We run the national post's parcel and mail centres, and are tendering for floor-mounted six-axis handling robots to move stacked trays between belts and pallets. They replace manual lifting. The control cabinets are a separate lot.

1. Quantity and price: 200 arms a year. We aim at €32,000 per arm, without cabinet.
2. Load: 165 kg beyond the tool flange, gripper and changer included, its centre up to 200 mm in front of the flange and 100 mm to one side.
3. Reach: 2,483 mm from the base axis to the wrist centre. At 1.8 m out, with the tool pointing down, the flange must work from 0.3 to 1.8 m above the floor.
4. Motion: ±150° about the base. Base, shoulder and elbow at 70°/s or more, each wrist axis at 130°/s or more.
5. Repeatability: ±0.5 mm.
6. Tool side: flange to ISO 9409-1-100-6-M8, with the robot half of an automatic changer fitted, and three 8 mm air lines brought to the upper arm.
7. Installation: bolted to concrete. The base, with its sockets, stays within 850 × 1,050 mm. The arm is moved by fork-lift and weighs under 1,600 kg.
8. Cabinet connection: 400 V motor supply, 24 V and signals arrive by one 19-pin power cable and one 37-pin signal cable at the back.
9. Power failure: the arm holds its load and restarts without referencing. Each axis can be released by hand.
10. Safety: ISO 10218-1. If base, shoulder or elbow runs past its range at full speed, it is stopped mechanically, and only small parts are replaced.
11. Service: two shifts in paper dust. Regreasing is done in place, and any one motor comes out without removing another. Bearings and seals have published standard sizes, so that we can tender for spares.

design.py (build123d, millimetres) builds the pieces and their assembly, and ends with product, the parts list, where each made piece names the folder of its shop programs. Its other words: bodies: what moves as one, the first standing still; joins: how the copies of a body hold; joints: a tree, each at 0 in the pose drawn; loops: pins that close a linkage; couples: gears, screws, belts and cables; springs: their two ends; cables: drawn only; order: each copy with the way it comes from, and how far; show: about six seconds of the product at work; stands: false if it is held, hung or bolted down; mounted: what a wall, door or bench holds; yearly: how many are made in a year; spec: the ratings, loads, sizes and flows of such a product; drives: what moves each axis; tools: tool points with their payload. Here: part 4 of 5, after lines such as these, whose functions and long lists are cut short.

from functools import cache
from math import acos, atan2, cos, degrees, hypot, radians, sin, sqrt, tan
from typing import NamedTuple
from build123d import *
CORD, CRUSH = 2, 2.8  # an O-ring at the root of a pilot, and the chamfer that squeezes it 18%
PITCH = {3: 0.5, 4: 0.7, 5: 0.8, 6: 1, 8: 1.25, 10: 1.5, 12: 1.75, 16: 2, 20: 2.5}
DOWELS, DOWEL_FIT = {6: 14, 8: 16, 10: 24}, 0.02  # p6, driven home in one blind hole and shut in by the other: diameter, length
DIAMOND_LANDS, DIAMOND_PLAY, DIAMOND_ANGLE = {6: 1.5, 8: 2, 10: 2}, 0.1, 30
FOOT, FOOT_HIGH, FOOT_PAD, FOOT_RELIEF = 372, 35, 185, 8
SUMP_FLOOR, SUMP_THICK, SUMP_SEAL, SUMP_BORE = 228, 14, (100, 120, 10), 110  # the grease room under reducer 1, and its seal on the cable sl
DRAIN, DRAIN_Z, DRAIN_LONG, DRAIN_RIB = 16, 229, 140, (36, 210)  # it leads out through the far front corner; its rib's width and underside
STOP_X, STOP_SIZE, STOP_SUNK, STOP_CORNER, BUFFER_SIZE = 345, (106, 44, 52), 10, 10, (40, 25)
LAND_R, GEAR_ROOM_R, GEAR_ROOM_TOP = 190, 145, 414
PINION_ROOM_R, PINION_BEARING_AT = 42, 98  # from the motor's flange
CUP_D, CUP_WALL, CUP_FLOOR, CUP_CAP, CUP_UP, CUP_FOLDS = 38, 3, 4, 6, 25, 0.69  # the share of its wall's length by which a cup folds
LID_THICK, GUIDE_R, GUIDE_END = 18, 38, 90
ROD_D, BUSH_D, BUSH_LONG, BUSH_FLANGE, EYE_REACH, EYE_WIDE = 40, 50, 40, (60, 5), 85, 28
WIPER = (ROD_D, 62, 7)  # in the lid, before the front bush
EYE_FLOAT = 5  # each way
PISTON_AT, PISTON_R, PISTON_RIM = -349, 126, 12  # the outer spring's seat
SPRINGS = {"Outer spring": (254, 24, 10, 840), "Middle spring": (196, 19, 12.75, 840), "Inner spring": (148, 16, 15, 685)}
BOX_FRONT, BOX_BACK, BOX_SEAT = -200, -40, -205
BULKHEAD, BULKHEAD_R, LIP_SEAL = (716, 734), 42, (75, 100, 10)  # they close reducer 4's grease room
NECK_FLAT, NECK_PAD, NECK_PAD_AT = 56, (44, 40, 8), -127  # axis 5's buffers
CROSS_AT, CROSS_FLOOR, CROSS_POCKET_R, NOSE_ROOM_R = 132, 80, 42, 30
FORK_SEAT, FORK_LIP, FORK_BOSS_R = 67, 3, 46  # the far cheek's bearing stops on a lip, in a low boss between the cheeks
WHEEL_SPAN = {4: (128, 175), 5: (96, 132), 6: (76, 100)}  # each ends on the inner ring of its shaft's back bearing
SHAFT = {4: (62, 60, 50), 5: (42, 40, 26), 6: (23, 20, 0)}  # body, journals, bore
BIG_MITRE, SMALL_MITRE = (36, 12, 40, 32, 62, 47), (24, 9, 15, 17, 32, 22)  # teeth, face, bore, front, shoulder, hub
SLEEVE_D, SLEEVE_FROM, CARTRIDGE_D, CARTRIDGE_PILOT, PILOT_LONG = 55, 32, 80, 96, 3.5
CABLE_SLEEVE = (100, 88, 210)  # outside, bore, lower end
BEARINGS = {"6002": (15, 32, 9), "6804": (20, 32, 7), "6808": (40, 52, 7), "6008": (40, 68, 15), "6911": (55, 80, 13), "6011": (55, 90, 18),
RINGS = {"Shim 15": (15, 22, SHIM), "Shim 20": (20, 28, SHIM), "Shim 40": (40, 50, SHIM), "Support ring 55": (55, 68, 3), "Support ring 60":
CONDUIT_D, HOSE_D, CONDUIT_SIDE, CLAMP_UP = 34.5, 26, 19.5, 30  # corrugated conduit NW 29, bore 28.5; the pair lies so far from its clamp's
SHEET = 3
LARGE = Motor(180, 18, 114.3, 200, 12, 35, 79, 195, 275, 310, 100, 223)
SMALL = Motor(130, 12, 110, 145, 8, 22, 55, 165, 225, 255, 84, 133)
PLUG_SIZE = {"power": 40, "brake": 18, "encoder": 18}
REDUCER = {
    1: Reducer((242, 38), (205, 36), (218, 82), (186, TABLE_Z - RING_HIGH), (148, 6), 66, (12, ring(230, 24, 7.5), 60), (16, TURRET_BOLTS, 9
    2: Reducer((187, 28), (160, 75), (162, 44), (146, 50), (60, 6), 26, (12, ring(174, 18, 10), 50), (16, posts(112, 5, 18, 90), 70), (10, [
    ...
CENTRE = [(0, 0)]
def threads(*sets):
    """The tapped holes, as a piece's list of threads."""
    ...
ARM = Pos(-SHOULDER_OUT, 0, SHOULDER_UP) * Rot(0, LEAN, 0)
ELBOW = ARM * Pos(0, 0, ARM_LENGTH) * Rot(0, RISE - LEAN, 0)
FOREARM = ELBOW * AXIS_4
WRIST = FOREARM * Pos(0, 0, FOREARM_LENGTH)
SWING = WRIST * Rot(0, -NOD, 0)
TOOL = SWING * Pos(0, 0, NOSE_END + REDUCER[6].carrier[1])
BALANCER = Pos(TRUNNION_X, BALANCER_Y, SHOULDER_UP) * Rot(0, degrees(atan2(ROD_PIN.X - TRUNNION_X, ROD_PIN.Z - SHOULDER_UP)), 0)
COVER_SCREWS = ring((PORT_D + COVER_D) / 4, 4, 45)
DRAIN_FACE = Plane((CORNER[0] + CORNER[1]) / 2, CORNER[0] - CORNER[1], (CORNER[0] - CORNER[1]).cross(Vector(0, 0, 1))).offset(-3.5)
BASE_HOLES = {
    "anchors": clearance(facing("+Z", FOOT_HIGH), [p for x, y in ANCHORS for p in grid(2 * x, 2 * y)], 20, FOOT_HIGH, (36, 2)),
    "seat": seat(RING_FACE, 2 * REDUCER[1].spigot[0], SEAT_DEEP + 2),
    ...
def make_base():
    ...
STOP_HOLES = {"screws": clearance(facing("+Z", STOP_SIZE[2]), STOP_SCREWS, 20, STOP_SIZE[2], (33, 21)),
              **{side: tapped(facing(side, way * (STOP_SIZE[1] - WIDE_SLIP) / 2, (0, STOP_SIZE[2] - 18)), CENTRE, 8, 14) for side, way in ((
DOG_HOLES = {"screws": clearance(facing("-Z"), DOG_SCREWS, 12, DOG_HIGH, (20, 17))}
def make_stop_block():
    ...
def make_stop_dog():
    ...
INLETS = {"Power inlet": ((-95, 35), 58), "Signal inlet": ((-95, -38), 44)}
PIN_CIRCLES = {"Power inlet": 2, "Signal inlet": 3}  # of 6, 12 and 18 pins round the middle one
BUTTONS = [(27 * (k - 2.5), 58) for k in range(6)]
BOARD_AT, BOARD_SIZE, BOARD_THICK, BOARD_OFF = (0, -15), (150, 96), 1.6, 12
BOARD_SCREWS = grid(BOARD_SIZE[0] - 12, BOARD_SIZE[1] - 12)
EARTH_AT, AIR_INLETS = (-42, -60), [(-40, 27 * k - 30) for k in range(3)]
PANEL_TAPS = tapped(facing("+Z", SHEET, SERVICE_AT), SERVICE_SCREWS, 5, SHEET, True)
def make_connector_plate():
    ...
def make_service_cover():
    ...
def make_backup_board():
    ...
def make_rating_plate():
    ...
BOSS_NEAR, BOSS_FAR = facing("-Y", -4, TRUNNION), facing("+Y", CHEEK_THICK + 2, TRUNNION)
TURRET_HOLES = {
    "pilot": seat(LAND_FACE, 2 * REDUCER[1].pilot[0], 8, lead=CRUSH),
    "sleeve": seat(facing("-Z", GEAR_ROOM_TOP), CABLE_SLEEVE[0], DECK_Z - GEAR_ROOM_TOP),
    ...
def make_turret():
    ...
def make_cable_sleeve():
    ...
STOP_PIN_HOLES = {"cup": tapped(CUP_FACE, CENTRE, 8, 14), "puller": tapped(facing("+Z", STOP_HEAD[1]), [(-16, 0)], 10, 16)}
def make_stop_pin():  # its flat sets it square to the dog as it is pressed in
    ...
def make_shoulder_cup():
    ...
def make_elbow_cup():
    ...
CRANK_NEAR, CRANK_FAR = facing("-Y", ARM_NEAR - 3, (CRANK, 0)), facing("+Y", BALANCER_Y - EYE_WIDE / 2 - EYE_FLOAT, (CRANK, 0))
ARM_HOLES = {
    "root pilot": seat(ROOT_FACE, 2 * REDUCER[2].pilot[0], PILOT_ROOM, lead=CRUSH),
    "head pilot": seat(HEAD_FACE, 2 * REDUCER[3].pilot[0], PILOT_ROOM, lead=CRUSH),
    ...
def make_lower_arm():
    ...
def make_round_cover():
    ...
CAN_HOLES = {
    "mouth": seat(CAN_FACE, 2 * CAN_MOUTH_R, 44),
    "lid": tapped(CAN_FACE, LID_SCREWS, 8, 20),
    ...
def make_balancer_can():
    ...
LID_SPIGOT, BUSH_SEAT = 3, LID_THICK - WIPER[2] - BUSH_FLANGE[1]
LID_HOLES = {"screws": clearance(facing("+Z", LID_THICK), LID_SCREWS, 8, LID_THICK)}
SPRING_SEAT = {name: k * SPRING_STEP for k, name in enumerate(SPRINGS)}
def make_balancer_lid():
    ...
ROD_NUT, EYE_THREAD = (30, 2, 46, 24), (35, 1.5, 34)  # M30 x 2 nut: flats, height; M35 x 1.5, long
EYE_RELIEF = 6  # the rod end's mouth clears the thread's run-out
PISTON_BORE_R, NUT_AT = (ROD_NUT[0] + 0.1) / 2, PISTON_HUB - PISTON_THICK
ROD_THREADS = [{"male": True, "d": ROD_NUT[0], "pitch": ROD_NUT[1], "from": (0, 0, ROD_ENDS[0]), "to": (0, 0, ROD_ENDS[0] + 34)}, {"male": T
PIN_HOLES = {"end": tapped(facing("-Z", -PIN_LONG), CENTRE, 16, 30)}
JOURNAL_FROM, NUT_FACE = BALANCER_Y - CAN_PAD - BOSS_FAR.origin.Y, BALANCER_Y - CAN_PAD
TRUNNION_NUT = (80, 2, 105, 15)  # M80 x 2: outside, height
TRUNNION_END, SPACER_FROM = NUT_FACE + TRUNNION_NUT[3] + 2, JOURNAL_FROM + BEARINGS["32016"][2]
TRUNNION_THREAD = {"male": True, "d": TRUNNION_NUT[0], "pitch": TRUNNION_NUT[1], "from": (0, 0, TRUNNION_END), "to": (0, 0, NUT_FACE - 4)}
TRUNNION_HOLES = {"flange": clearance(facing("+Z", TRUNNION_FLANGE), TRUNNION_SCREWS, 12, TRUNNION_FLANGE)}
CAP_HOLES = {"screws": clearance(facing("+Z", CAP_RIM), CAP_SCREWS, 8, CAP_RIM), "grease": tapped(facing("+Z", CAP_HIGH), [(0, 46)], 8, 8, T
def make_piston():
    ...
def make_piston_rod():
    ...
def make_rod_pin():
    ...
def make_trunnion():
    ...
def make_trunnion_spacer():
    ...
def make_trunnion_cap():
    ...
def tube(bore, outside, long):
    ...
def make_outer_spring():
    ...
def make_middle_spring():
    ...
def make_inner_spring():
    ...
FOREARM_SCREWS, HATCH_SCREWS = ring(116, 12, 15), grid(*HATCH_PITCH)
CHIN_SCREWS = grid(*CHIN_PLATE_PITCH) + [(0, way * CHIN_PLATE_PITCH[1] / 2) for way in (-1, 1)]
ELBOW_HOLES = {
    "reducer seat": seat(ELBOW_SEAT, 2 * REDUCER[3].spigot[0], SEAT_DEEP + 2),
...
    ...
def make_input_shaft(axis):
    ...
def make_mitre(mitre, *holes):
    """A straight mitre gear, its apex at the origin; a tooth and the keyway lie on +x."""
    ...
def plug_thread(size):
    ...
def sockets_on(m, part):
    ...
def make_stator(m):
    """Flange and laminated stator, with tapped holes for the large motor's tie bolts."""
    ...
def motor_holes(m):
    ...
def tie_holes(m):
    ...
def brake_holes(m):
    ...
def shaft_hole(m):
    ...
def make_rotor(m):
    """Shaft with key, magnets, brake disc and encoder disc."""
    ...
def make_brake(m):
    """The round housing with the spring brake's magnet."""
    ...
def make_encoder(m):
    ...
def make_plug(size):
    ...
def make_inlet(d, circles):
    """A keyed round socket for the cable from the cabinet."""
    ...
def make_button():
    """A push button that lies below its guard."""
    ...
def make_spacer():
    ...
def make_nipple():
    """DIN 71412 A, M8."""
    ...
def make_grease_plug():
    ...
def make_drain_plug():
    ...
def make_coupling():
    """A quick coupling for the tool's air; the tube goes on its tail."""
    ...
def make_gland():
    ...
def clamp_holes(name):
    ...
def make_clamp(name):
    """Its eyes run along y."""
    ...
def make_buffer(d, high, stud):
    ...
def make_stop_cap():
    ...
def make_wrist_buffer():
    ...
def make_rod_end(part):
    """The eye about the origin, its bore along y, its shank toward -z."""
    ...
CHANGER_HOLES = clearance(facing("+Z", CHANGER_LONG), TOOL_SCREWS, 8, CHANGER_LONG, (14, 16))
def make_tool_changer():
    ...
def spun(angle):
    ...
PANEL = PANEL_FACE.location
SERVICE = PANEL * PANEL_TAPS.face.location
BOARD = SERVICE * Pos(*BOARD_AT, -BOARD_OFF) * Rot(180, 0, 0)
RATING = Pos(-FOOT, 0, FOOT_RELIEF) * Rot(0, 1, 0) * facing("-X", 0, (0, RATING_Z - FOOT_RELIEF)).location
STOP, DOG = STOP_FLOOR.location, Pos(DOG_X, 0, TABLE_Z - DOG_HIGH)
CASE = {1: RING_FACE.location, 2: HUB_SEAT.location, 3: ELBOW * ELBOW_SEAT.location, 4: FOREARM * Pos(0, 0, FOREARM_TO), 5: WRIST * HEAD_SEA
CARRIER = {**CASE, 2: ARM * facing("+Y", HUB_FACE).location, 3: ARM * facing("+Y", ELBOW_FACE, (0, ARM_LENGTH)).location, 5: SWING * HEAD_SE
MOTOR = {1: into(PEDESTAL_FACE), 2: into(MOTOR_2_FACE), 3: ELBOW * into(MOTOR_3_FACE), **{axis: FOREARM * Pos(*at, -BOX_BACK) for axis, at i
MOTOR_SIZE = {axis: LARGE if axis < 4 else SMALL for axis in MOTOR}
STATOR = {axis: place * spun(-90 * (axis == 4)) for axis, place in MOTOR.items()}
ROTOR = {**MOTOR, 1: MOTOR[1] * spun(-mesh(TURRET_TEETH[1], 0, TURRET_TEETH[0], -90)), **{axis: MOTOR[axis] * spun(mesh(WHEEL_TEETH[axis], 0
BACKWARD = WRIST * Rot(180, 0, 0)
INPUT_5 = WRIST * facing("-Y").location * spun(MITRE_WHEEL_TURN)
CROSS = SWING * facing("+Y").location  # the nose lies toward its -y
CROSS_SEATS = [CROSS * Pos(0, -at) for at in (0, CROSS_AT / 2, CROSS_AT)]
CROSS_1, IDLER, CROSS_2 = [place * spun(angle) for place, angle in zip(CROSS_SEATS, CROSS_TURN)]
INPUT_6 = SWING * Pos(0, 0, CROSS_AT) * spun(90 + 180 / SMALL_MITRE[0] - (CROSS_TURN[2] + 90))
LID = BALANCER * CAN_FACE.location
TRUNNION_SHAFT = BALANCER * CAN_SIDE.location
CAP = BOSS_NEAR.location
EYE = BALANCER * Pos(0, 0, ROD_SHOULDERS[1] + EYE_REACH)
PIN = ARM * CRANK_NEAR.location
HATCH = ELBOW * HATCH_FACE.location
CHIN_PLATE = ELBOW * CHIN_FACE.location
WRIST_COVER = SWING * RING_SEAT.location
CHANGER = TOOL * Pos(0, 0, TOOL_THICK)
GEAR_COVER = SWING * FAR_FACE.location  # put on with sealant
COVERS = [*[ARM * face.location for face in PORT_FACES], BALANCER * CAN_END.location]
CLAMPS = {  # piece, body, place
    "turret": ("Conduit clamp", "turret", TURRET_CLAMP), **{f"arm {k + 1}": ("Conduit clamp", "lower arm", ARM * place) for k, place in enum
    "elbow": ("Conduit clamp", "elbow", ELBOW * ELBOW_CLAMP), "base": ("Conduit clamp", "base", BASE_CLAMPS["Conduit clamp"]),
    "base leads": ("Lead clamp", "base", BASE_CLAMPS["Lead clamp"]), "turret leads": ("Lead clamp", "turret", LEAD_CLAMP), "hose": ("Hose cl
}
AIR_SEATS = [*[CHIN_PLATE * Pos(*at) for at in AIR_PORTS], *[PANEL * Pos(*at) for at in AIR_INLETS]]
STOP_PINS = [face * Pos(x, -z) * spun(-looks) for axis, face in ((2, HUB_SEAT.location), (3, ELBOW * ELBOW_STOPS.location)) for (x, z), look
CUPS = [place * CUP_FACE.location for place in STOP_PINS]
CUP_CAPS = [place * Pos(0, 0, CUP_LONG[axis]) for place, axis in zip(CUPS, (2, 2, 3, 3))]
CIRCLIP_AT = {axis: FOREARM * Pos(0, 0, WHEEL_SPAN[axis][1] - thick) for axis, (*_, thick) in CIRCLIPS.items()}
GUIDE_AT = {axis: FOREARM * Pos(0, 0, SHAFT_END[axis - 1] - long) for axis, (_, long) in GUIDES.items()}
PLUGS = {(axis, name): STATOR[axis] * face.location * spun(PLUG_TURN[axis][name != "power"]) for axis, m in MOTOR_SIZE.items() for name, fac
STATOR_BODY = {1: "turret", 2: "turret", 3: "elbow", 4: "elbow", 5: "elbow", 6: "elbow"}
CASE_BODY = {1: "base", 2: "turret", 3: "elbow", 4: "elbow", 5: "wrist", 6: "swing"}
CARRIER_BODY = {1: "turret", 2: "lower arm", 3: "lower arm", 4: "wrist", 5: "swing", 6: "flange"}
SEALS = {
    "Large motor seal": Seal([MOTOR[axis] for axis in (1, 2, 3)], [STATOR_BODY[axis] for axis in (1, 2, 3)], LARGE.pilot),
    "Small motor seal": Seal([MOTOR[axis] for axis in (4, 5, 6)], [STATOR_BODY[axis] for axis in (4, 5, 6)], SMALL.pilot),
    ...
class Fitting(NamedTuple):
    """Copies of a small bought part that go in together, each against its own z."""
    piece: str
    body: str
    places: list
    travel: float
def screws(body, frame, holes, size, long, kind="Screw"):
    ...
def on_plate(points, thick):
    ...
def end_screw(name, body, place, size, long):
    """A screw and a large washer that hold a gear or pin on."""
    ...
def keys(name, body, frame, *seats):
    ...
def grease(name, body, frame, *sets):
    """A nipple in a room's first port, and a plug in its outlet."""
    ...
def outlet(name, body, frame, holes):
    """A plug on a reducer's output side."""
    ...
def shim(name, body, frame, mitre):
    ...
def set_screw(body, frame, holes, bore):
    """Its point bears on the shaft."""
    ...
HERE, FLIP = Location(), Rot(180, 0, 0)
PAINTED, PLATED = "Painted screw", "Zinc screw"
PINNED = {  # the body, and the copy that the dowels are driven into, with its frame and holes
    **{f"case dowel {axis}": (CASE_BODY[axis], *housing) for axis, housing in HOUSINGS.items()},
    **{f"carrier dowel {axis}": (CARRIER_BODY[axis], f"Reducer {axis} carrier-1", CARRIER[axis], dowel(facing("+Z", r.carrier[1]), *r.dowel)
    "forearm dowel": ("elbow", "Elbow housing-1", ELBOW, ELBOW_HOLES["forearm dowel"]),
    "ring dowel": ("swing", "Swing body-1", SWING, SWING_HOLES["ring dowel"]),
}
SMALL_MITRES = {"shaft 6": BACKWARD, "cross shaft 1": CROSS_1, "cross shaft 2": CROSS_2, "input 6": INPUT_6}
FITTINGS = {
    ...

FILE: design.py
    "spacers": screws("base", SERVICE * Pos(*BOARD_AT), on_plate(BOARD_SCREWS, SHEET), 4, 8),
    "board": screws("base", BOARD, on_plate(BOARD_SCREWS, BOARD_THICK), 4, 6),
    "earth": screws("base", PANEL, on_plate([EARTH_AT], SHEET), 6, 16, PLATED),
    "base earth": screws("base", HERE, BASE_HOLES["earth"], 6, 12, PLATED),
    **{f"case {axis}": screws(CASE_BODY[axis], CASE[axis], reducer_holes(axis)[0], r.case_screws[0], r.case_screws[2]) for axis, r in REDUCER.items()},
    **{f"carrier {axis}": screws(CARRIER_BODY[axis], frame, holes, REDUCER[axis].output_screws[0], REDUCER[axis].output_screws[2], PAINTED if axis in (1, 4, 5) else "Screw") for axis, frame, holes in (
        (1, HERE, TURRET_HOLES["carrier"]), (2, ARM, ARM_HOLES["root"]), (3, ARM, ARM_HOLES["head"]), (4, WRIST, WRIST_HOLES["flange"]), (5, WRIST_COVER, COVER_HOLES["carrier"]), (6, TOOL, TOOL_HOLES["carrier"]))},
    **{f"motor {axis}": screws(STATOR_BODY[axis], STATOR[axis], motor_holes(m), m.screw, 35 if axis == 1 else 40 if m is LARGE else 25, PLATED) for axis, m in MOTOR_SIZE.items()},
    "dog": screws("turret", DOG, DOG_HOLES["screws"], 12, 45),
    **{f"cup {k + 1}": screws(body, place, on_plate(CENTRE, CUP_FLOOR), 8, 16)._replace(travel=70) for k, (body, place) in enumerate(zip(("turret", "turret", "elbow", "elbow"), CUPS))},
    "cap": screws("turret", CAP, CAP_HOLES["screws"], 8, 20, PAINTED),
    "lid": screws("balancer", LID, LID_HOLES["screws"], 8, 35),
    "trunnion": screws("balancer", TRUNNION_SHAFT, TRUNNION_HOLES["flange"], 12, 35),
    **{f"cover {k + 1}": screws(body, place, on_plate(COVER_SCREWS, SHEET), 6, 16, PAINTED) for k, (body, place) in enumerate(zip(("lower arm", "lower arm", "balancer"), COVERS))},
    **{f"{name} clamp": screws(body, place, clamp_holes(piece), 6, 16) for name, (piece, body, place) in CLAMPS.items()},
    **{f"brake {axis}": screws(STATOR_BODY[axis], STATOR[axis], brake_holes(m), 5, 12, PLATED) for axis, m in MOTOR_SIZE.items()},
    **{f"ties {axis}": screws(STATOR_BODY[axis], STATOR[axis], tie_holes(LARGE), 5, 12, PLATED) for axis in (1, 2, 3)},
    "chin plate": screws("elbow", CHIN_PLATE, on_plate(CHIN_SCREWS, SHEET), 6, 10, PLATED),
    "hatch": screws("elbow", HATCH, on_plate(HATCH_SCREWS, SHEET), 6, 12, PLATED),
    "forearm": screws("elbow", FOREARM, FOREARM_HOLES["flange"], 10, 50, PAINTED),
    "posts": screws("elbow", FOREARM, FOREARM_HOLES["posts"], 12, 16),
    "ring": screws("swing", WRIST_COVER, COVER_HOLES["ring"], 6, 16, PAINTED),
    "gear cover": screws("swing", GEAR_COVER, on_plate(GEAR_COVER_SCREWS, GEAR_COVER_THICK), 5, 12),
    "changer": screws("flange", CHANGER, CHANGER_HOLES, 8, 55),
    **{f"input {axis} screw": Fitting("Screw M12x45", f"rotor {axis}", [ROTOR[axis] * Pos(0, 0, INPUT_SCREW_AT)], 170) for axis in (2, 3)},
    **end_screw("pinion 1", "rotor 1", ROTOR[1] * Pos(0, 0, GEARS["Turret pinion"].ends[1] - GEARS["Turret pinion"].recess[1]), 12, 120),
    **{name: fitting for axis, long in ((4, 70), (5, 40), (6, 20)) for name, fitting in end_screw(f"pinion {axis}", f"rotor {axis}", ROTOR[axis] * Pos(0, 0, PINION_END[axis] + BOX_BACK), 8, long).items()},
    **end_screw("rod pin", "lower arm", ARM * CRANK_FAR.offset(EYE_WIDE + 2 * EYE_FLOAT).location, 16, 30),
    **end_screw("wheel 6", "shaft 6", FOREARM * Pos(0, 0, WHEEL_SPAN[6][0]) * FLIP, 6, 16),
    **end_screw("mitre 5", "input 5", INPUT_5 * Pos(0, 0, MITRE_WHEEL[3]) * FLIP, 6, 16),
    **{name: fitting for body, place in SMALL_MITRES.items() for name, fitting in end_screw(f"{body} mitre", body, place * Pos(0, 0, SMALL_MITRE[3]) * FLIP, 5, 12).items()},
    **{name: fitting for body, place in (("cross shaft 1", CROSS_1), ("cross shaft 2", CROSS_2)) for name, fitting in end_screw(f"{body} gear", body, place * Pos(0, 0, CROSS_TO), 5, 12).items()},
    **end_screw("idler", "swing", CROSS_SEATS[1] * Pos(0, 0, IDLER_TOP), 5, 12),
    **keys("Outer shaft", "shaft 4", FOREARM), **keys("Middle shaft", "shaft 5", FOREARM), **keys("Inner shaft", "shaft 6", FOREARM),
    **keys("Cross shaft 1", "cross shaft 1", CROSS_1), **keys("Cross shaft 2", "cross shaft 2", CROSS_2),
    **keys("Bevel sleeve", "shaft 5", WRIST), **keys("Bevel spindle", "shaft 6", WRIST), **keys("input 5", "input 5", INPUT_5, stub_key(5)), **keys("input 6", "input 6", INPUT_6, stub_key(6)),
    **{name: fitting for body, place in SMALL_MITRES.items() for name, fitting in shim(body, body, place, SMALL_MITRE).items()},
    **shim("shaft 5", "shaft 5", BACKWARD, BIG_MITRE), **shim("input 5", "input 5", INPUT_5, MITRE_WHEEL),
    "pinion ring": Fitting("Support ring 55", "rotor 1", [MOTOR[1] * Pos(0, 0, GEARS["Turret pinion"].journal[2]) * FLIP], 125),
    "outer ring": Fitting("Support ring 60", "shaft 4", [FOREARM * Pos(0, 0, WHEEL_SPAN[4][1] + BEARINGS["6012"][2] + RINGS["Support ring 60"][2]) * FLIP], 80),
    **{name: Fitting(f"Dowel {holes.d}x{DOWELS[holes.d]}", body, [frame * place * Pos(0, 0, -holes.depth) * spun(degrees(atan2(y, x))) for place, (x, y) in zip(holes.places(), holes.points)], DOWELS[holes.d]) for name, (body, _, frame, holes) in PINNED.items()},
    **{f"wheel {axis} set screw": set_screw(f"shaft {axis}", FOREARM, holes, SHAFT[axis][1]) for axis, holes in WHEEL_HOLES.items()},
    "mitre set screw": set_screw("shaft 5", BACKWARD, MITRE_HOLE, BIG_MITRE[2]),
    **grease("table", "turret", HERE, TURRET_HOLES["pedestal grease"], TURRET_HOLES["deck grease"]),
    **grease("hub", "turret", HERE, TURRET_HOLES["hub grease"]),
    **grease("cap", "turret", CAP, CAP_HOLES["grease"]),
    **grease("elbow", "elbow", ELBOW, ELBOW_HOLES["hub grease"]),
    **grease("gearbox", "elbow", ELBOW, ELBOW_HOLES["box grease"]),
    **grease("forearm", "elbow", FOREARM, FOREARM_HOLES["grease in"], FOREARM_HOLES["grease out"]),
    **grease("wrist", "wrist", WRIST, WRIST_HOLES["+X"], WRIST_HOLES["-X"]),
    **grease("cover", "swing", WRIST_COVER, COVER_HOLES["grease"]),
    **grease("gears", "swing", SWING, SWING_HOLES["gears in"], SWING_HOLES["gears out"]),
    **grease("nose", "swing", SWING, SWING_HOLES["nose in"], SWING_HOLES["nose out"]),
    **outlet("root", "lower arm", ARM, ARM_HOLES["root grease"]), **outlet("head", "lower arm", ARM, ARM_HOLES["head grease"]),
    **outlet("neck", "wrist", WRIST, WRIST_HOLES["neck grease"]), **outlet("flange", "flange", TOOL, TOOL_HOLES["grease"]),
}


def fitted(piece):
    """The places of all copies of a small bought part."""
    return [place for f in FITTINGS.values() if f.piece == piece for place in f.places]


def named(group):
    """The names of the copies in one entry of FITTINGS."""
    before = list(FITTINGS.values())[:list(FITTINGS).index(group)]
    first = sum(len(f.places) for f in before if f.piece == FITTINGS[group].piece)
    return [f"{FITTINGS[group].piece}-{first + k + 1}" for k in range(len(FITTINGS[group].places))]


class Bearing(NamedTuple):
    kind: str
    place: Location
    inner: tuple  # body, copy
    outer: tuple  # with no copy it floats in its seat


BEARING_SETS = {
    "trunnion far": Bearing("32016", BOSS_FAR.location * FLIP, ("balancer", "Trunnion-1"), ("turret", "Turret-1")),
    "trunnion near": Bearing("32016", BOSS_NEAR.offset(-4).location * FLIP, ("balancer", "Trunnion-1"), ("turret", "Turret-1")),
    "pinion": Bearing("6011", MOTOR[1] * Pos(0, 0, PINION_BEARING_AT), ("rotor 1", "Turret pinion-1"), ("turret", None)),
    "outer": Bearing("6012", FOREARM * Pos(0, 0, WHEEL_SPAN[4][1]), ("shaft 4", "Outer shaft-1"), ("elbow", "Forearm-1")),
    "middle back": Bearing("6808", FOREARM * Pos(0, 0, WHEEL_SPAN[5][1]), ("shaft 5", "Middle shaft-1"), ("shaft 4", "Outer shaft-1")),
    "neck back": Bearing("6008", WRIST * Pos(0, 0, CARTRIDGE_FROM), ("shaft 5", "Bevel sleeve-1"), ("wrist", "Neck cartridge-1")),
    "neck front": Bearing("6008", BACKWARD * Pos(0, 0, BIG_MITRE[4]), ("shaft 5", "Bevel sleeve-1"), ("wrist", "Neck cartridge-1")),
    "inner back": Bearing("6804", FOREARM * Pos(0, 0, WHEEL_SPAN[6][1]), ("shaft 6", "Inner shaft-1"), ("shaft 5", "Middle shaft-1")),
    "spindle back": Bearing("6804", WRIST * Pos(0, 0, CARTRIDGE_FROM), ("shaft 6", "Bevel spindle-1"), ("shaft 5", "Bevel sleeve-1")),
    "spindle front": Bearing("6804", BACKWARD * Pos(0, 0, MITRE_BACK), ("shaft 6", "Bevel spindle-1"), ("shaft 5", "Bevel sleeve-1")),
    "fork": Bearing("6911", CROSS * Pos(0, 0, FORK_SEAT), ("wrist", "Cross sleeve-1"), ("swing", "Swing body-1")),
    **{f"cross {k} {end}": Bearing("6002", place * Pos(0, 0, at), (f"cross shaft {k}", f"Cross shaft-{k}"), (body, f"Cross sleeve-{k}"))
       for k, place, body in ((1, CROSS_SEATS[0], "wrist"), (2, CROSS_SEATS[2], "swing")) for end, at in (("in", SLEEVE_FROM), ("out", CROSS_FLOOR - BEARINGS["6002"][2]))},
    "idler": Bearing("6002", CROSS_SEATS[1] * Pos(0, 0, IDLER_SEAT), ("swing", "Idler pin-1"), ("idler", "Idler gear-1")),
}


def bearing_places(kind):
    return [b.place for b in BEARING_SETS.values() if b.kind == kind]


def rings(name):
    kind = BEARING_SETS[name].kind
    number = [n for n, b in BEARING_SETS.items() if b.kind == kind].index(name) + 1
    return [f"Bearing {kind} inner-{number}", f"Bearing {kind} outer-{number}"]


def plug_piece(axis, name):
    return "Power plug" if name == "power" else "Signal plug"


def plug_places(piece):
    return [place for key, place in PLUGS.items() if plug_piece(*key) == piece]


def plug_copy(axis, name):
    piece = plug_piece(axis, name)
    return f"{piece}-{[key for key in PLUGS if plug_piece(*key) == piece].index((axis, name)) + 1}"


def clamp_places(piece):
    return [place for kind, _, place in CLAMPS.values() if kind == piece]


def clamp_copy(name):
    piece = CLAMPS[name][0]
    return f"{piece}-{[key for key in CLAMPS if CLAMPS[key][0] == piece].index(name) + 1}"


def at_each(places, piece):
    return [place * piece for place in places]


if __name__ == "__main__":
    assembly = Compound(children=[
        HERE * make_base(),  # Base-1
        HERE * make_turret(),  # Turret-1
        ARM * make_lower_arm(),  # Lower arm-1
        ELBOW * make_elbow_housing(),  # Elbow housing-1
        FOREARM * make_forearm(),  # Forearm-1
        WRIST * make_wrist_housing(),  # Wrist housing-1
        SWING * make_swing_body(),  # Swing body-1
        WRIST_COVER * make_wrist_cover(),  # Wrist cover-1
        GEAR_COVER * make_gear_cover(),  # Gear cover-1
        TOOL * make_tool_flange(),  # Tool flange-1
        CHANGER * make_tool_changer(),  # Tool changer-1
        STOP * make_stop_block(),  # Stop block-1
        DOG * make_stop_dog(),  # Stop dog-1
        RATING * make_rating_plate(),  # Rating plate-1
        PANEL * make_connector_plate(),  # Connector plate-1
        SERVICE * make_service_cover(),  # Service cover-1
        BOARD * make_backup_board(),  # Backup board-1
        Pos(0, 0, GEAR_ROOM_TOP) * make_cable_sleeve(),  # Cable sleeve-1
        HATCH * make_elbow_plate(),  # Elbow plate-1
        CHIN_PLATE * make_chin_plate(),  # Chin plate-1
        BALANCER * make_balancer_can(),  # Balancer can-1
        LID * make_balancer_lid(),  # Balancer lid-1
        BALANCER * Pos(0, 0, PISTON_AT) * make_piston(),  # Piston-1
        BALANCER * make_piston_rod(),  # Piston rod-1
        BALANCER * Pos(0, 0, PISTON_AT) * make_outer_spring(),  # Outer spring-1
        BALANCER * Pos(0, 0, PISTON_AT + SPRING_SEAT["Middle spring"]) * make_middle_spring(),  # Middle spring-1
        BALANCER * Pos(0, 0, PISTON_AT + SPRING_SEAT["Inner spring"]) * make_inner_spring(),  # Inner spring-1
        PIN * make_rod_pin(),  # Rod pin-1
        TRUNNION_SHAFT * make_trunnion(),  # Trunnion-1
        TRUNNION_SHAFT * Pos(0, 0, SPACER_FROM) * make_trunnion_spacer(),  # Trunnion spacer-1
        TRUNNION_SHAFT * Pos(0, 0, NUT_FACE) * make_trunnion_nut(),  # Trunnion nut-1
        CAP * make_trunnion_cap(),  # Trunnion cap-1
        ROTOR[1] * make_turret_pinion(),  # Turret pinion-1
        ROTOR[4] * make_pinion_4(),  # Pinion 4-1
        ROTOR[5] * make_pinion_5(),  # Pinion 5-1
        ROTOR[6] * make_pinion_6(),  # Pinion 6-1
        FOREARM * make_wheel_4(),  # Wheel 4-1
        FOREARM * make_wheel_5(),  # Wheel 5-1
        FOREARM * make_wheel_6(),  # Wheel 6-1
        FOREARM * make_outer_shaft(),  # Outer shaft-1
        FOREARM * make_middle_shaft(),  # Middle shaft-1
        FOREARM * make_inner_shaft(),  # Inner shaft-1
        GUIDE_AT[5] * make_middle_guide(),  # Middle guide-1
        GUIDE_AT[6] * make_inner_guide(),  # Inner guide-1
        CIRCLIP_AT[4] * make_circlip(4),  # Circlip 95-1
        CIRCLIP_AT[5] * make_circlip(5),  # Circlip 52-1
        CIRCLIP_AT[6] * make_circlip(6),  # Circlip 32-1
        WRIST * make_neck_cartridge(),  # Neck cartridge-1
        WRIST * make_bevel_sleeve(),  # Bevel sleeve-1
        WRIST * make_bevel_spindle(),  # Bevel spindle-1
        IDLER * make_idler_gear(),  # Idler gear-1
        CROSS_SEATS[1] * make_idler_pin(),  # Idler pin-1
        CASE[1] * make_centre_gear(),  # Centre gear-1
        *at_each(CROSS_SEATS[::2], make_cross_sleeve()),  # Cross sleeve
        *at_each([CROSS_1, CROSS_2], make_cross_shaft()),  # Cross shaft
        *at_each([CROSS_1, CROSS_2], make_cross_gear()),  # Cross gear
        *at_each(COVERS, make_round_cover()),  # Round cover
        BACKWARD * make_mitre(BIG_MITRE, MITRE_HOLE),  # Mitre pinion-1
        INPUT_5 * make_mitre(MITRE_WHEEL),  # Mitre wheel-1
        *at_each(SMALL_MITRES.values(), make_mitre(SMALL_MITRE)),  # Small mitre
        CASE[1] * make_reducer_case(1),  # Reducer 1 case-1
        CARRIER[1] * make_reducer_carrier(1),  # Reducer 1 carrier-1
        CASE[1] * Pos(0, 0, O_AT) * make_o_ring(2 * (REDUCER[1].spigot[0] - O_GROOVE), O_RING),  # Reducer 1 seal-1
        CASE[2] * make_reducer_case(2),  # Reducer 2 case-1
        CARRIER[2] * make_reducer_carrier(2),  # Reducer 2 carrier-1
        CASE[2] * Pos(0, 0, O_AT) * make_o_ring(2 * (REDUCER[2].spigot[0] - O_GROOVE), O_RING),  # Reducer 2 seal-1
        CASE[3] * make_reducer_case(3),  # Reducer 3 case-1
        CARRIER[3] * make_reducer_carrier(3),  # Reducer 3 carrier-1
        CASE[3] * Pos(0, 0, O_AT) * make_o_ring(2 * (REDUCER[3].spigot[0] - O_GROOVE), O_RING),  # Reducer 3 seal-1
        CASE[4] * make_reducer_case(4),  # Reducer 4 case-1
        CARRIER[4] * make_reducer_carrier(4),  # Reducer 4 carrier-1
        CASE[4] * Pos(0, 0, O_AT) * make_o_ring(2 * (REDUCER[4].spigot[0] - O_GROOVE), O_RING),  # Reducer 4 seal-1
        CASE[5] * make_reducer_case(5),  # Reducer 5 case-1
        CARRIER[5] * make_reducer_carrier(5),  # Reducer 5 carrier-1
        CASE[5] * Pos(0, 0, O_AT) * make_o_ring(2 * (REDUCER[5].spigot[0] - O_GROOVE), O_RING),  # Reducer 5 seal-1
        CASE[6] * make_reducer_case(6),  # Reducer 6 case-1
        CARRIER[6] * make_reducer_carrier(6),  # Reducer 6 carrier-1
        CASE[6] * Pos(0, 0, O_AT) * make_o_ring(2 * (REDUCER[6].spigot[0] - O_GROOVE), O_RING),  # Reducer 6 seal-1
        ROTOR[2] * make_input_gear(2),  # Reducer 2 input-1
        ROTOR[3] * make_input_gear(3),  # Reducer 3 input-1
        CASE[4] * make_hollow_input(),  # Reducer 4 input-1
        INPUT_5 * Pos(0, 0, STUB[5][1]) * make_input_shaft(5),  # Reducer 5 input-1
        INPUT_6 * Pos(0, 0, STUB[6][1]) * make_input_shaft(6),  # Reducer 6 input-1
        CASE[1] * Pos(0, 0, -20) * make_o_ring(CABLE_SLEEVE[0] - 1, O_RING),  # Sleeve seal-1
        FOREARM * Pos(0, 0, BULKHEAD[1] - LIP_SEAL[2]) * make_lip_seal(LIP_SEAL),  # Lip seal-1
        Pos(0, 0, SUMP_FLOOR - SUMP_SEAL[2]) * make_lip_seal(SUMP_SEAL),  # Sump seal-1
        DRAIN_FACE.offset(-1).location * make_drain_plug(),  # Drain plug-1
        LID * Pos(0, 0, LID_THICK - WIPER[2]) * make_lip_seal(WIPER),  # Rod wiper-1
        *at_each(SEALS["Large motor seal"].places(), make_o_ring(SEALS["Large motor seal"].bore(), CORD)),  # Large motor seal
        *at_each(SEALS["Small motor seal"].places(), make_o_ring(SEALS["Small motor seal"].bore(), CORD)),  # Small motor seal
        *at_each(SEALS["Turret seal"].places(), make_o_ring(SEALS["Turret seal"].bore(), CORD)),  # Turret seal
        *at_each(SEALS["Root seal"].places(), make_o_ring(SEALS["Root seal"].bore(), CORD)),  # Root seal
        *at_each(SEALS["Head seal"].places(), make_o_ring(SEALS["Head seal"].bore(), CORD)),  # Head seal
        *at_each(SEALS["Flange seal"].places(), make_o_ring(SEALS["Flange seal"].bore(), CORD)),  # Flange seal
        *at_each(SEALS["Forearm seal"].places(), make_o_ring(SEALS["Forearm seal"].bore(), CORD)),  # Forearm seal
        *at_each(SEALS["Neck seal"].places(), make_o_ring(SEALS["Neck seal"].bore(), CORD)),  # Neck seal
        *at_each(SEALS["Wrist cover seal"].places(), make_o_ring(SEALS["Wrist cover seal"].bore(), CORD)),  # Wrist cover seal
        *at_each([STATOR[axis] for axis in (1, 2, 3)], make_stator(LARGE)),  # Large motor stator
        *at_each([ROTOR[axis] for axis in (1, 2, 3)], make_rotor(LARGE)),  # Large motor rotor
        *at_each([STATOR[axis] for axis in (1, 2, 3)], make_brake(LARGE)),  # Large motor brake
        *at_each([STATOR[axis] for axis in (1, 2, 3)], make_encoder(LARGE)),  # Large motor encoder
        *at_each([STATOR[axis] for axis in (4, 5, 6)], make_stator(SMALL)),  # Small motor stator
        *at_each([ROTOR[axis] for axis in (4, 5, 6)], make_rotor(SMALL)),  # Small motor rotor
        *at_each([STATOR[axis] for axis in (4, 5, 6)], make_brake(SMALL)),  # Small motor brake
        *at_each([STATOR[axis] for axis in (4, 5, 6)], make_encoder(SMALL)),  # Small motor encoder
        *at_each(plug_places("Power plug"), make_plug(PLUG_SIZE["power"])),  # Power plug
        *at_each(plug_places("Signal plug"), make_plug(PLUG_SIZE["encoder"])),  # Signal plug
        *at_each(bearing_places("6002"), make_bearing("6002", "inner")),  # Bearing 6002 inner
        *at_each(bearing_places("6002"), make_bearing("6002", "outer")),  # Bearing 6002 outer
        *at_each(bearing_places("6804"), make_bearing("6804", "inner")),  # Bearing 6804 inner
        *at_each(bearing_places("6804"), make_bearing("6804", "outer")),  # Bearing 6804 outer
        *at_each(bearing_places("6808"), make_bearing("6808", "inner")),  # Bearing 6808 inner
        *at_each(bearing_places("6808"), make_bearing("6808", "outer")),  # Bearing 6808 outer
        *at_each(bearing_places("6008"), make_bearing("6008", "inner")),  # Bearing 6008 inner
        *at_each(bearing_places("6008"), make_bearing("6008", "outer")),  # Bearing 6008 outer
        *at_each(bearing_places("6911"), make_bearing("6911", "inner")),  # Bearing 6911 inner
        *at_each(bearing_places("6911"), make_bearing("6911", "outer")),  # Bearing 6911 outer
        *at_each(bearing_places("6011"), make_bearing("6011", "inner")),  # Bearing 6011 inner
        *at_each(bearing_places("6011"), make_bearing("6011", "outer")),  # Bearing 6011 outer
        *at_each(bearing_places("6012"), make_bearing("6012", "inner")),  # Bearing 6012 inner
        *at_each(bearing_places("6012"), make_bearing("6012", "outer")),  # Bearing 6012 outer
        *at_each(bearing_places("32016"), make_bearing("32016", "inner")),  # Bearing 32016 inner
        *at_each(bearing_places("32016"), make_bearing("32016", "outer")),  # Bearing 32016 outer

        EYE * make_rod_end("eye"),  # Rod end-1
        EYE * make_rod_end("ball"),  # Rod end ball-1
        *at_each([LID * Pos(0, 0, BUSH_SEAT), BALANCER * Pos(0, 0, GUIDE_END) * FLIP], make_rod_bush()),  # Rod bush
        BALANCER * Pos(0, 0, PISTON_AT + NUT_AT) * FLIP * make_nut(ROD_NUT[0], *ROD_NUT[2:]),  # Piston nut-1
        CHANGER * Pos(*TOOL_DOWEL[0], -TOOL_HOLES["dowel"].depth) * make_dowel(8),  # Tool dowel-1
        *at_each([STOP * STOP_HOLES[side].face.location for side in ("-Y", "+Y")], make_buffer(*BUFFER_SIZE, 8)),  # Turret buffer
        *at_each([WRIST * face.location for face in NECK_PADS], make_wrist_buffer()),  # Wrist buffer
        *at_each(STOP_PINS, make_stop_pin()),  # Stop pin
        *at_each(CUPS[:2], make_shoulder_cup()),  # Shoulder cup
        *at_each(CUPS[2:], make_elbow_cup()),  # Elbow cup
        *at_each(CUP_CAPS, make_stop_cap()),  # Stop cap
        *at_each(clamp_places("Conduit clamp"), make_clamp("Conduit clamp")),  # Conduit clamp
        *at_each(clamp_places("Lead clamp"), make_clamp("Lead clamp")),  # Lead clamp
        *at_each(clamp_places("Hose clamp"), make_clamp("Hose clamp")),  # Hose clamp
        HATCH * Pos(*GLAND_AT, SHEET) * make_gland(),  # Hose gland-1
        HATCH * Pos(*GLAND_AT) * FLIP * make_nut(GLAND_D, 30, 6),  # Gland nut-1
        *at_each([place * Pos(0, 0, SHEET) for place in AIR_SEATS], make_coupling()),  # Air coupling
        *at_each([place * FLIP for place in AIR_SEATS], make_nut(8, 13, 4)),  # Air nut
        PANEL * Pos(*INLETS["Power inlet"][0], SHEET) * make_inlet(INLETS["Power inlet"][1], PIN_CIRCLES["Power inlet"]),  # Power inlet-1
        PANEL * Pos(*INLETS["Power inlet"][0]) * FLIP * make_nut(INLETS["Power inlet"][1], INLETS["Power inlet"][1] + 7, 6),  # Power inlet nut-1
        PANEL * Pos(*INLETS["Signal inlet"][0], SHEET) * make_inlet(INLETS["Signal inlet"][1], PIN_CIRCLES["Signal inlet"]),  # Signal inlet-1
        PANEL * Pos(*INLETS["Signal inlet"][0]) * FLIP * make_nut(INLETS["Signal inlet"][1], INLETS["Signal inlet"][1] + 7, 6),  # Signal inlet nut-1
        *at_each([SERVICE * Pos(*at, SHEET) for at in BUTTONS], make_button()),  # Brake button
        *at_each([SERVICE * Pos(*at) * FLIP for at in BUTTONS], make_nut(7, 10, 2)),  # Button nut
        *at_each([BOARD * Pos(*at, -BOARD_OFF) for at in BOARD_SCREWS], make_spacer()),  # Board spacer
        PANEL * Pos(*EARTH_AT) * FLIP * make_nut(6, 10, 5.2),  # Earth nut-1
        *at_each(fitted("Anchor"), make_screw(20, FOOT_HIGH - BASE_HOLES["anchors"].sink[1])),  # Anchor
        *at_each(fitted("Grease nipple"), make_nipple()),  # Grease nipple
        *at_each(fitted("Grease plug"), make_grease_plug()),  # Grease plug
        *at_each(fitted("Dowel 6x14"), make_dowel(6)),  # Dowel 6x14
        *at_each(fitted("Dowel 10x24"), make_dowel(10)),  # Dowel 10x24
        *at_each(fitted("Shim 15"), make_ring("Shim 15")),  # Shim 15
        *at_each(fitted("Shim 20"), make_ring("Shim 20")),  # Shim 20
        *at_each(fitted("Shim 40"), make_ring("Shim 40")),  # Shim 40
        *at_each(fitted("Support ring 55"), make_ring("Support ring 55")),  # Support ring 55
        *at_each(fitted("Support ring 60"), make_ring("Support ring 60")),  # Support ring 60
        *at_each(fitted("Key 5x5x12 on 15"), make_key(15, 12)),  # Key 5x5x12 on 15
        *at_each(fitted("Key 5x5x14 on 15"), make_key(15, 14)),  # Key 5x5x14 on 15
        *at_each(fitted("Key 6x6x12 on 20"), make_key(20, 12)),  # Key 6x6x12 on 20
        *at_each(fitted("Key 6x6x14 on 20"), make_key(20, 14)),  # Key 6x6x14 on 20
        *at_each(fitted("Key 8x5x18 on 40"), make_key(40, 18)),  # Key 8x5x18 on 40
        *at_each(fitted("Key 8x5x25 on 60"), make_key(60, 25)),  # Key 8x5x25 on 60
        *at_each(fitted("Key 8x5x28 on 60"), make_key(60, 28)),  # Key 8x5x28 on 60
        *at_each(fitted("Painted screw M6x16"), make_screw(6, 16)),  # Painted screw M6x16
        *at_each(fitted("Painted screw M8x20"), make_screw(8, 20)),  # Painted screw M8x20
        *at_each(fitted("Painted screw M8x25"), make_screw(8, 25)),  # Painted screw M8x25
        *at_each(fitted("Painted screw M8x55"), make_screw(8, 55)),  # Painted screw M8x55
        *at_each(fitted("Painted screw M10x50"), make_screw(10, 50)),  # Painted screw M10x50
        *at_each(fitted("Painted screw M16x90"), make_screw(16, 90)),  # Painted screw M16x90
        *at_each(fitted("Screw M4x6"), make_screw(4, 6)),  # Screw M4x6
        *at_each(fitted("Screw M4x8"), make_screw(4, 8)),  # Screw M4x8
        *at_each(fitted("Screw M5x12"), make_screw(5, 12)),  # Screw M5x12
        *at_each(fitted("Screw M6x16"), make_screw(6, 16)),  # Screw M6x16
        *at_each(fitted("Screw M6x35"), make_screw(6, 35)),  # Screw M6x35
        *at_each(fitted("Screw M8x16"), make_screw(8, 16)),  # Screw M8x16
        *at_each(fitted("Screw M8x20"), make_screw(8, 20)),  # Screw M8x20
        *at_each(fitted("Screw M8x25"), make_screw(8, 25)),  # Screw M8x25
        *at_each(fitted("Screw M8x30"), make_screw(8, 30)),  # Screw M8x30
        *at_each(fitted("Screw M8x35"), make_screw(8, 35)),  # Screw M8x35
        *at_each(fitted("Screw M8x40"), make_screw(8, 40)),  # Screw M8x40
        *at_each(fitted("Screw M8x55"), make_screw(8, 55)),  # Screw M8x55
        *at_each(fitted("Screw M8x70"), make_screw(8, 70)),  # Screw M8x70
        *at_each(fitted("Screw M12x16"), make_screw(12, 16)),  # Screw M12x16
        *at_each(fitted("Screw M12x35"), make_screw(12, 35)),  # Screw M12x35
        *at_each(fitted("Screw M12x45"), make_screw(12, 45)),  # Screw M12x45
        *at_each(fitted("Screw M12x50"), make_screw(12, 50)),  # Screw M12x50
        *at_each(fitted("Screw M12x60"), make_screw(12, 60)),  # Screw M12x60
        *at_each(fitted("Screw M12x120"), make_screw(12, 120)),  # Screw M12x120
        *at_each(fitted("Screw M16x30"), make_screw(16, 30)),  # Screw M16x30
        *at_each(fitted("Screw M16x70"), make_screw(16, 70)),  # Screw M16x70
        *at_each(fitted("Screw M16x80"), make_screw(16, 80)),  # Screw M16x80
        *at_each(fitted("Screw M20x60"), make_screw(20, 60)),  # Screw M20x60
        *at_each(fitted("Set screw M6x6"), make_set_screw()),  # Set screw M6x6
        *at_each(fitted("Washer M5"), tube(*WASHERS[5])),  # Washer M5
        *at_each(fitted("Washer M6"), tube(*WASHERS[6])),  # Washer M6
        *at_each(fitted("Washer M8"), tube(*WASHERS[8])),  # Washer M8
        *at_each(fitted("Washer M12"), tube(*WASHERS[12])),  # Washer M12
        *at_each(fitted("Washer M16"), tube(*WASHERS[16])),  # Washer M16
        *at_each(fitted("Zinc screw M5x12"), make_screw(5, 12)),  # Zinc screw M5x12
        *at_each(fitted("Zinc screw M6x10"), make_screw(6, 10)),  # Zinc screw M6x10
        *at_each(fitted("Zinc screw M6x12"), make_screw(6, 12)),  # Zinc screw M6x12
        *at_each(fitted("Zinc screw M6x16"), make_screw(6, 16)),  # Zinc screw M6x16
        *at_each(fitted("Zinc screw M8x25"), make_screw(8, 25)),  # Zinc screw M8x25
        *at_each(fitted("Zinc screw M12x35"), make_screw(12, 35)),  # Zinc screw M12x35
        *at_each(fitted("Zinc screw M12x40"), make_screw(12, 40)),  # Zinc screw M12x40
    ])


# ---------------------------------------------------------------- the product

ORANGE, BLACK_STEEL, BRIGHT = "#f4400e paint", "blackened steel", "steel"
IRON, SHAFT_STEEL, GEAR_STEEL, MILD_STEEL = "ductile iron", "alloy steel 42CrMo4", "case-hardening steel 16MnCr5", "mild steel S235"


def made(name, material, finish, *holes, **more):
    listed = threads(*holes) + more.pop("threads", [])
    return {name: {"folder": name.lower().replace(" ", "_"), "material": material, "finish": finish, **({"threads": listed} if listed else {}), **more}}


def bought(name, what, finish, grams=None, material="steel", **more):
    return {name: {"bought": what, "finish": finish, "material": material, **({"grams": grams} if grams else {}), **more}}


def thread(male, d, pitch, start, end, face=Plane.XY):
    return {"male": male, "d": d, "pitch": pitch, "from": tuple(face.origin + face.z_dir * start), "to": tuple(face.origin + face.z_dir * end)}


def socket_threads(m, part, *holes):
    listed = [thread(True, plug_thread(size)[0], 1, 0, plug_thread(size)[1], face) for face, size in sockets_on(m, part)] + threads(*holes)
    return {"threads": listed} if listed else {}


def motor_pieces(size, m, what, grams):
    return {**bought(f"{size} motor stator", what, "#0c0c0e paint", grams[0], **socket_threads(m, "stator", *[tie_holes(m)] * (m is LARGE))), **bought(f"{size} motor rotor", what, BRIGHT, grams[1], threads=threads(shaft_hole(m))),
            **bought(f"{size} motor brake", what, "#0c0c0e paint", grams[2], **socket_threads(m, "brake", brake_holes(m))),
            **bought(f"{size} motor encoder", what, "#0c0c0e plastic", grams[3], "PA6-GF30", **socket_threads(m, "encoder"))}


# A joint's rated torque is no more than its reducer bears, nor than its motor gives through it at 85 to 88%.
REDUCER_DATA = {  # name, rated and peak N m, grams of case, carrier and input
    1: ("hollow cycloidal reducer 484 x 124 with centre gear, 42:1, 3900 N m", 3900, 9800, (38000, 66000, 11500)),
    2: ("cycloidal reducer 374 x 125, 209:1, 4400 N m", 4400, 11000, (20000, 46000, 2000)),
    3: ("cycloidal reducer 336 x 107, 161:1, 3700 N m", 3600, 9000, (14000, 30000, 1100)),
    4: ("hollow cycloidal reducer 212 x 87, 91:1, 980 N m", 980, 2450, (5500, 8500, 1100)),
    5: ("cycloidal reducer 190 x 72, 119:1, 900 N m", 900, 2200, (3200, 6500, 350)),
    6: ("cycloidal reducer 166 x 69, 79:1, 490 N m", 490, 1230, (2300, 5000, 270)),
}
INPUT_PIECE = {1: "Centre gear", 2: "Reducer 2 input", 3: "Reducer 3 input", 4: "Reducer 4 input", 5: "Reducer 5 input", 6: "Reducer 6 input"}


def reducer_pieces(axis):
    what, _, _, grams = REDUCER_DATA[axis]
    stub = {"threads": threads(stub_hole(axis))} if axis in STUB else {}
    return {**bought(f"Reducer {axis} case", what, BLACK_STEEL, grams[0]), **bought(f"Reducer {axis} carrier", what, BLACK_STEEL, grams[1], threads=threads(reducer_holes(axis)[1])),
            **bought(INPUT_PIECE[axis], what, BRIGHT, grams[2], **stub), f"Reducer {axis} seal": {"bought": f"ORING {2 * (REDUCER[axis].spigot[0] - O_GROOVE):g}x{O_RING}"}}


ROD_END = "rod end with maintenance-free spherical plain bearing 40, ball and bore PTFE-lined, M35x1.5"
SCREW_FINISH = {"Screw": BLACK_STEEL, "Painted": ORANGE, "Zinc": "zinc steel"}


def fitting_piece(name):
    if name == "Anchor":
        return {"bought": "floor anchor M20 with socket head", "finish": ORANGE, "material": "steel"}  # it goes 170 into the concrete, and is drawn down to the floor
    if name in RINGS:
        return {"bought": "{} DIN 988 {} x {} x {}".format(name[:-3].lower(), *RINGS[name]), "finish": BRIGHT, "material": "steel"}
    kind, size = name.replace(" screw", "").split()[:2]
    if kind == "Dowel":
        d = int(size.split("x")[0])
        return {"bought": f"hardened diamond locating pin {size}, shank p6, head {d - DIAMOND_PLAY:g} with lands of {DIAMOND_LANDS[d]:g}", "finish": BRIGHT, "material": "steel"}
    if kind in SCREW_FINISH:
        return {"bought": f"ISO4762 {size}", "finish": SCREW_FINISH[kind]}
    if kind == "Set":
        return {"bought": f"ISO4026 {size}"}
    if kind == "Washer":
        return {"bought": "large plain washer {} x {} x {}".format(*WASHERS[int(size[1:])]), "finish": "zinc steel", "material": "steel"}
    if kind == "Key":
        return {"bought": f"parallel key DIN 6885 A {size}", "finish": BRIGHT, "material": "steel"}
    return {"bought": {"nipple": "grease nipple DIN 71412 A M8", "plug": "hexagon screw plug M8"}[size], "finish": "zinc steel", "material": "steel", "threads": [thread(True, 8, PITCH[8], 0, -6)]}


PIECES = {
    **made("Base", IRON, ORANGE, *BASE_HOLES.values()),
    **made("Turret", IRON, ORANGE, *TURRET_HOLES.values()),
    **made("Lower arm", IRON, ORANGE, *ARM_HOLES.values()),
    **made("Elbow housing", IRON, ORANGE, *ELBOW_HOLES.values()),
    **made("Forearm", IRON, ORANGE, *FOREARM_HOLES.values()),
    **made("Wrist housing", IRON, ORANGE, *WRIST_HOLES.values()),
    **made("Swing body", IRON, ORANGE, *SWING_HOLES.values()),
    **made("Balancer can", IRON, ORANGE, *CAN_HOLES.values()),
    **made("Balancer lid", IRON, "#1a1a1c paint"),
    **made("Wrist cover", "steel C45", ORANGE, *COVER_HOLES.values()),
    **made("Tool flange", SHAFT_STEEL, BLACK_STEEL, *TOOL_HOLES.values()),
    **made("Stop block", "steel C45", BLACK_STEEL, *STOP_HOLES.values()),
    **made("Stop dog", SHAFT_STEEL, BLACK_STEEL),
    **made("Cable sleeve", "steel C45", BLACK_STEEL),
    **made("Stop pin", SHAFT_STEEL, BLACK_STEEL, *STOP_PIN_HOLES.values()),
    **made("Shoulder cup", MILD_STEEL, BLACK_STEEL),
    **made("Elbow cup", MILD_STEEL, BLACK_STEEL),
    **made("Middle guide", "phosphor bronze", "bronze"),
    **made("Inner guide", "phosphor bronze", "bronze"),
    **made("Connector plate", MILD_STEEL, ORANGE, PANEL_TAPS),
    **made("Piston", "steel C45", BRIGHT),
    **made("Piston rod", "hardened shaft steel", "chrome", threads=ROD_THREADS),
    **made("Rod pin", SHAFT_STEEL, BLACK_STEEL, *PIN_HOLES.values()),
    **made("Trunnion", SHAFT_STEEL, BLACK_STEEL, *TRUNNION_HOLES.values(), threads=[TRUNNION_THREAD]),
    **made("Trunnion spacer", "steel C45", BRIGHT),
    **made("Trunnion cap", "steel C45", ORANGE, *CAP_HOLES.values()),
    **made("Neck cartridge", "steel C45", BRIGHT),
    **made("Cross sleeve", "steel C45", BRIGHT, SLEEVE_HOLES),
    **made("Idler pin", SHAFT_STEEL, BRIGHT, *IDLER_HOLES.values()),
    **{k: v for name in SPRINGS for k, v in made(name, "spring steel", BLACK_STEEL).items()},
    **{k: v for name, g in GEARS.items() for k, v in made(name, GEAR_STEEL, BRIGHT, *g.holes).items()},
    **{k: v for name, s in SHAFTS.items() for k, v in made(name, SHAFT_STEEL, BRIGHT, *s.holes).items()},
    **{k: v for name in ("Service cover", "Round cover", "Elbow plate", "Chin plate", "Gear cover") for k, v in made(name, MILD_STEEL, ORANGE).items()},
    **made("Rating plate", "aluminium 5052-H32", "aluminium"),
    **made("Backup board", "FR4", "green plastic"),
    **motor_pieces("Large", LARGE, "AC servo motor 400 V 5.5 kW, 26 N m to 2000 rpm, 3000 rpm at most, 180 flange, 24 V brake of 72 N m, absolute encoder, thermal protector", (14500, 6000, 5000, 500)),
    **motor_pieces("Small", SMALL, "AC servo motor 400 V 2.5 kW, 10 N m to 2400 rpm, 3000 rpm at most, 130 flange, 24 V brake of 24 N m, absolute encoder, thermal protector", (6000, 2300, 2000, 300)),
    **{k: v for axis in REDUCER for k, v in reducer_pieces(axis).items()},
    **{f.piece: fitting_piece(f.piece) for f in FITTINGS.values()},
    **{f"Bearing {kind} {name}": {"bought": f"BEARING {kind}"} if kind in ("6002", "6804") else {"bought": f"taper roller bearing {kind} with sealing ring, {d} x {outside} x {wide}" if kind == "32016" else f"{'open' if kind == '6011' else 'sealed'} ball bearing {kind}, {d} x {outside} x {wide}", "finish": BRIGHT, "material": "steel"}
       for kind, (d, outside, wide) in BEARINGS.items() for name in ("inner", "outer")},
    **bought("Mitre pinion", "hardened and lapped mitre gear, module 2, 36 teeth, bore 40", BRIGHT, threads=threads(MITRE_HOLE)),
    **bought("Mitre wheel", "hardened and lapped mitre gear, module 2, 36 teeth, bore 20", BRIGHT),
    **bought("Small mitre", "hardened and lapped mitre gear, module 2, 24 teeth, bore 15", BRIGHT),
    **{k: v for name, what, size, finish, grams in (("Power plug", "keyed angled power plug, 8 pins, 630 V 46 A", PLUG_SIZE["power"], "#39402f paint", 260), ("Signal plug", "keyed angled signal plug, 10 pins, 60 V 3 A", PLUG_SIZE["encoder"], "zinc steel", 45))
       for k, v in bought(name, what, finish, grams, "aluminium", threads=[thread(False, plug_thread(size)[0], 1, 0, plug_thread(size)[1])]).items()},
    **{k: v for name, (_, d) in INLETS.items() for k, v in {
        **bought(name, {"Power inlet": "keyed panel socket, 19 pins, 630 V 40 A", "Signal inlet": "keyed panel socket for encoders and brakes, 37 pins, 125 V 7.5 A"}[name], "zinc steel", 5 * d, "aluminium", threads=[thread(True, d, 1.5, 0, -24)]),
        **bought(f"{name} nut", f"lock nut M{d}x1.5", "zinc steel", threads=[thread(False, d, 1.5, 0, 6)])}.items()},
    **bought("Brake button", "guarded push button, normally open, 125 V 3 A", "black plastic", 6, "PA6", threads=[thread(True, 7, 0.75, 0, -10)]),
    **bought("Button nut", "lock nut M7x0.75", "zinc steel", threads=[thread(False, 7, 0.75, 0, 2)]),
    **bought("Board spacer", "hexagon spacer M4 x 12", "brass", material="brass", threads=[thread(False, 4, PITCH[4], 0, BOARD_OFF)]),
    "Earth nut": {"bought": "ISO4032 M6"},
    "Sleeve seal": {"bought": f"ORING {CABLE_SLEEVE[0] - 1}x{O_RING}"},
    **{name: {"bought": f"ORING {seal.bore():g}x{CORD}"} for name, seal in SEALS.items()},
    "Tool dowel": fitting_piece(f"Dowel 8x{DOWELS[8]}"),
    **bought("Lip seal", "radial shaft seal DIN 3760 A {} x {} x {}".format(*LIP_SEAL), "black rubber", 45, "rubber NBR"),
    **bought("Sump seal", "radial shaft seal DIN 3760 A {} x {} x {}".format(*SUMP_SEAL), "black rubber", 55, "rubber NBR"),
    **bought("Rod wiper", "metal-cased rod wiper {} x {} x {}".format(*WIPER), "black rubber", 20, "rubber NBR"),
    **bought("Drain plug", f"hexagon socket screw plug M{DRAIN}, with thread sealant", "zinc steel", threads=[thread(True, DRAIN, PITCH[DRAIN], 0, -12)]),
    **bought("Circlip 95", "circlip without lugs, for bores, SB 95", BLACK_STEEL, material="spring steel", flexible=True),
    **bought("Circlip 52", "circlip without lugs, for bores, SB 52", BLACK_STEEL, material="spring steel", flexible=True),
    **bought("Circlip 32", "circlip without lugs, for bores, SB 32", BLACK_STEEL, material="spring steel", flexible=True),
    **bought("Trunnion nut", "self-locking slotted nut M80x2", BLACK_STEEL, threads=[thread(False, *TRUNNION_NUT[:2], 0, TRUNNION_NUT[3])]),
    **bought("Piston nut", "self-locking nut M30x2", "zinc steel", threads=[thread(False, *ROD_NUT[:2], 0, ROD_NUT[3])]),
    **bought("Rod bush", "self-lubricating flanged bronze bush with graphite plugs, 40 x 50 x 40", "bronze", material="bronze"),
    **bought("Rod end", ROD_END, BLACK_STEEL, threads=[thread(False, *EYE_THREAD[:2], EYE_RELIEF - EYE_REACH, EYE_THREAD[2] + 2 - EYE_REACH)]),
    **bought("Rod end ball", ROD_END, BRIGHT),
    **bought("Turret buffer", "polyurethane buffer {} x {}, M8".format(*BUFFER_SIZE), "black rubber", 55, "TPU", threads=[thread(True, 8, PITCH[8], 0, -12)]),
    **bought("Stop cap", f"polyurethane push-in buffer {CUP_D} x {CUP_CAP}", "black rubber", 13, "TPU"),
    **bought("Wrist buffer", "polyurethane buffer pad {} x {} x {}".format(*NECK_PAD), "black rubber", 17, "TPU"),
    **bought("Conduit clamp", "double clamp for corrugated conduit NW 29", "black plastic", 50, "PA6"),
    **bought("Lead clamp", "clamp for corrugated conduit NW 29", "black plastic", 30, "PA6"),
    **bought("Hose clamp", f"clamp for corrugated conduit of {HOSE_D} mm", "black plastic", 25, "PA6"),
    **bought("Hose gland", "conduit gland M25", "black plastic", 20, "PA6", threads=[thread(True, GLAND_D, 1.5, 0, -12)]),
    **bought("Gland nut", "lock nut M25x1.5", "black plastic", 5, "PA6", threads=[thread(False, GLAND_D, 1.5, 0, 6)]),
    **bought("Air coupling", "self-sealing quick coupling for air, M8, with hose tail", "zinc steel", 45, threads=[thread(True, 8, PITCH[8], 0, -10)]),
    **bought("Air nut", "lock nut M8", "zinc steel", threads=[thread(False, 8, PITCH[8], 0, 4)]),
    **bought("Tool changer", "tool changer, robot side, ISO 9409-1-100", "aluminium", 2600, "aluminium"),
}


def numbers(piece, *which):
    return [f"{piece}-{k}" for k in which]


def motor_part(axis, part):
    return f"{'Large' if axis < 4 else 'Small'} motor {part}-{(axis - 1) % 3 + 1}"


BODIES = {
    "base": ["Base-1"],
    "turret": ["Turret-1", "Cable sleeve-1", "Sleeve seal-1", "Stop dog-1", "Trunnion cap-1", *numbers("Stop pin", 1, 2), *numbers("Shoulder cup", 1, 2), *numbers("Stop cap", 1, 2)],
    "lower arm": ["Lower arm-1", "Rod pin-1", *numbers("Round cover", 1, 2)],
    "elbow": ["Elbow housing-1", "Forearm-1", "Lip seal-1", "Circlip 95-1", "Elbow plate-1", "Chin plate-1", "Hose gland-1", "Gland nut-1", *numbers("Air coupling", 1, 2, 3), *numbers("Air nut", 1, 2, 3), *numbers("Stop pin", 3, 4), *numbers("Elbow cup", 1, 2), *numbers("Stop cap", 3, 4)],
    "wrist": ["Wrist housing-1", "Neck cartridge-1", "Cross sleeve-1", *numbers("Wrist buffer", 1, 2)],
    "swing": ["Swing body-1", "Wrist cover-1", "Gear cover-1", "Cross sleeve-2", "Idler pin-1"],
    "flange": ["Tool flange-1", "Tool dowel-1", "Tool changer-1"],
    "balancer": ["Balancer can-1", "Balancer lid-1", "Trunnion-1", "Trunnion spacer-1", "Trunnion nut-1", "Round cover-3", "Rod wiper-1", *[f"{name}-1" for name in SPRINGS], *numbers("Rod bush", 1, 2)],
    "piston": ["Piston rod-1", "Piston-1", "Piston nut-1", "Rod end-1", "Rod end ball-1"],
    "centre gear": ["Centre gear-1"],
    "rotor 1": ["Turret pinion-1"], "rotor 2": ["Reducer 2 input-1"], "rotor 3": ["Reducer 3 input-1"],
    "rotor 4": ["Pinion 4-1"], "rotor 5": ["Pinion 5-1"], "rotor 6": ["Pinion 6-1"],
    "shaft 4": ["Outer shaft-1", "Wheel 4-1", "Reducer 4 input-1", "Middle guide-1", "Circlip 52-1"],
    "shaft 5": ["Middle shaft-1", "Wheel 5-1", "Bevel sleeve-1", "Mitre pinion-1", "Inner guide-1", "Circlip 32-1"],
    "shaft 6": ["Inner shaft-1", "Wheel 6-1", "Bevel spindle-1", "Small mitre-1"],
    "input 5": ["Reducer 5 input-1", "Mitre wheel-1"],
    "cross shaft 1": ["Cross shaft-1", "Cross gear-1", "Small mitre-2"],
    "idler": ["Idler gear-1"],
    "cross shaft 2": ["Cross shaft-2", "Cross gear-2", "Small mitre-3"],
    "input 6": ["Reducer 6 input-1", "Small mitre-4"],
}
for axis in REDUCER:
    BODIES[CASE_BODY[axis]] += [f"Reducer {axis} case-1", f"Reducer {axis} seal-1"]
    BODIES[CARRIER_BODY[axis]].append(f"Reducer {axis} carrier-1")
    BODIES[STATOR_BODY[axis]] += [motor_part(axis, part) for part in ("stator", "brake", "encoder")] + [plug_copy(*key) for key in PLUGS if key[0] == axis]
    BODIES[f"rotor {axis}"].append(motor_part(axis, "rotor"))
for name, seal in SEALS.items():
    for k, body in enumerate(seal.bodies):
        BODIES[body].append(f"{name}-{k + 1}")
for name, (_, body, _) in CLAMPS.items():
    BODIES[body].append(clamp_copy(name))
for group, fitting in FITTINGS.items():
    BODIES[fitting.body] += named(group)
for name, bearing in BEARING_SETS.items():
    for copy, (body, _) in zip(rings(name), (bearing.inner, bearing.outer)):
        BODIES[body].append(copy)

CUP_COPIES = [*numbers("Shoulder cup", 1, 2), *numbers("Elbow cup", 1, 2)]
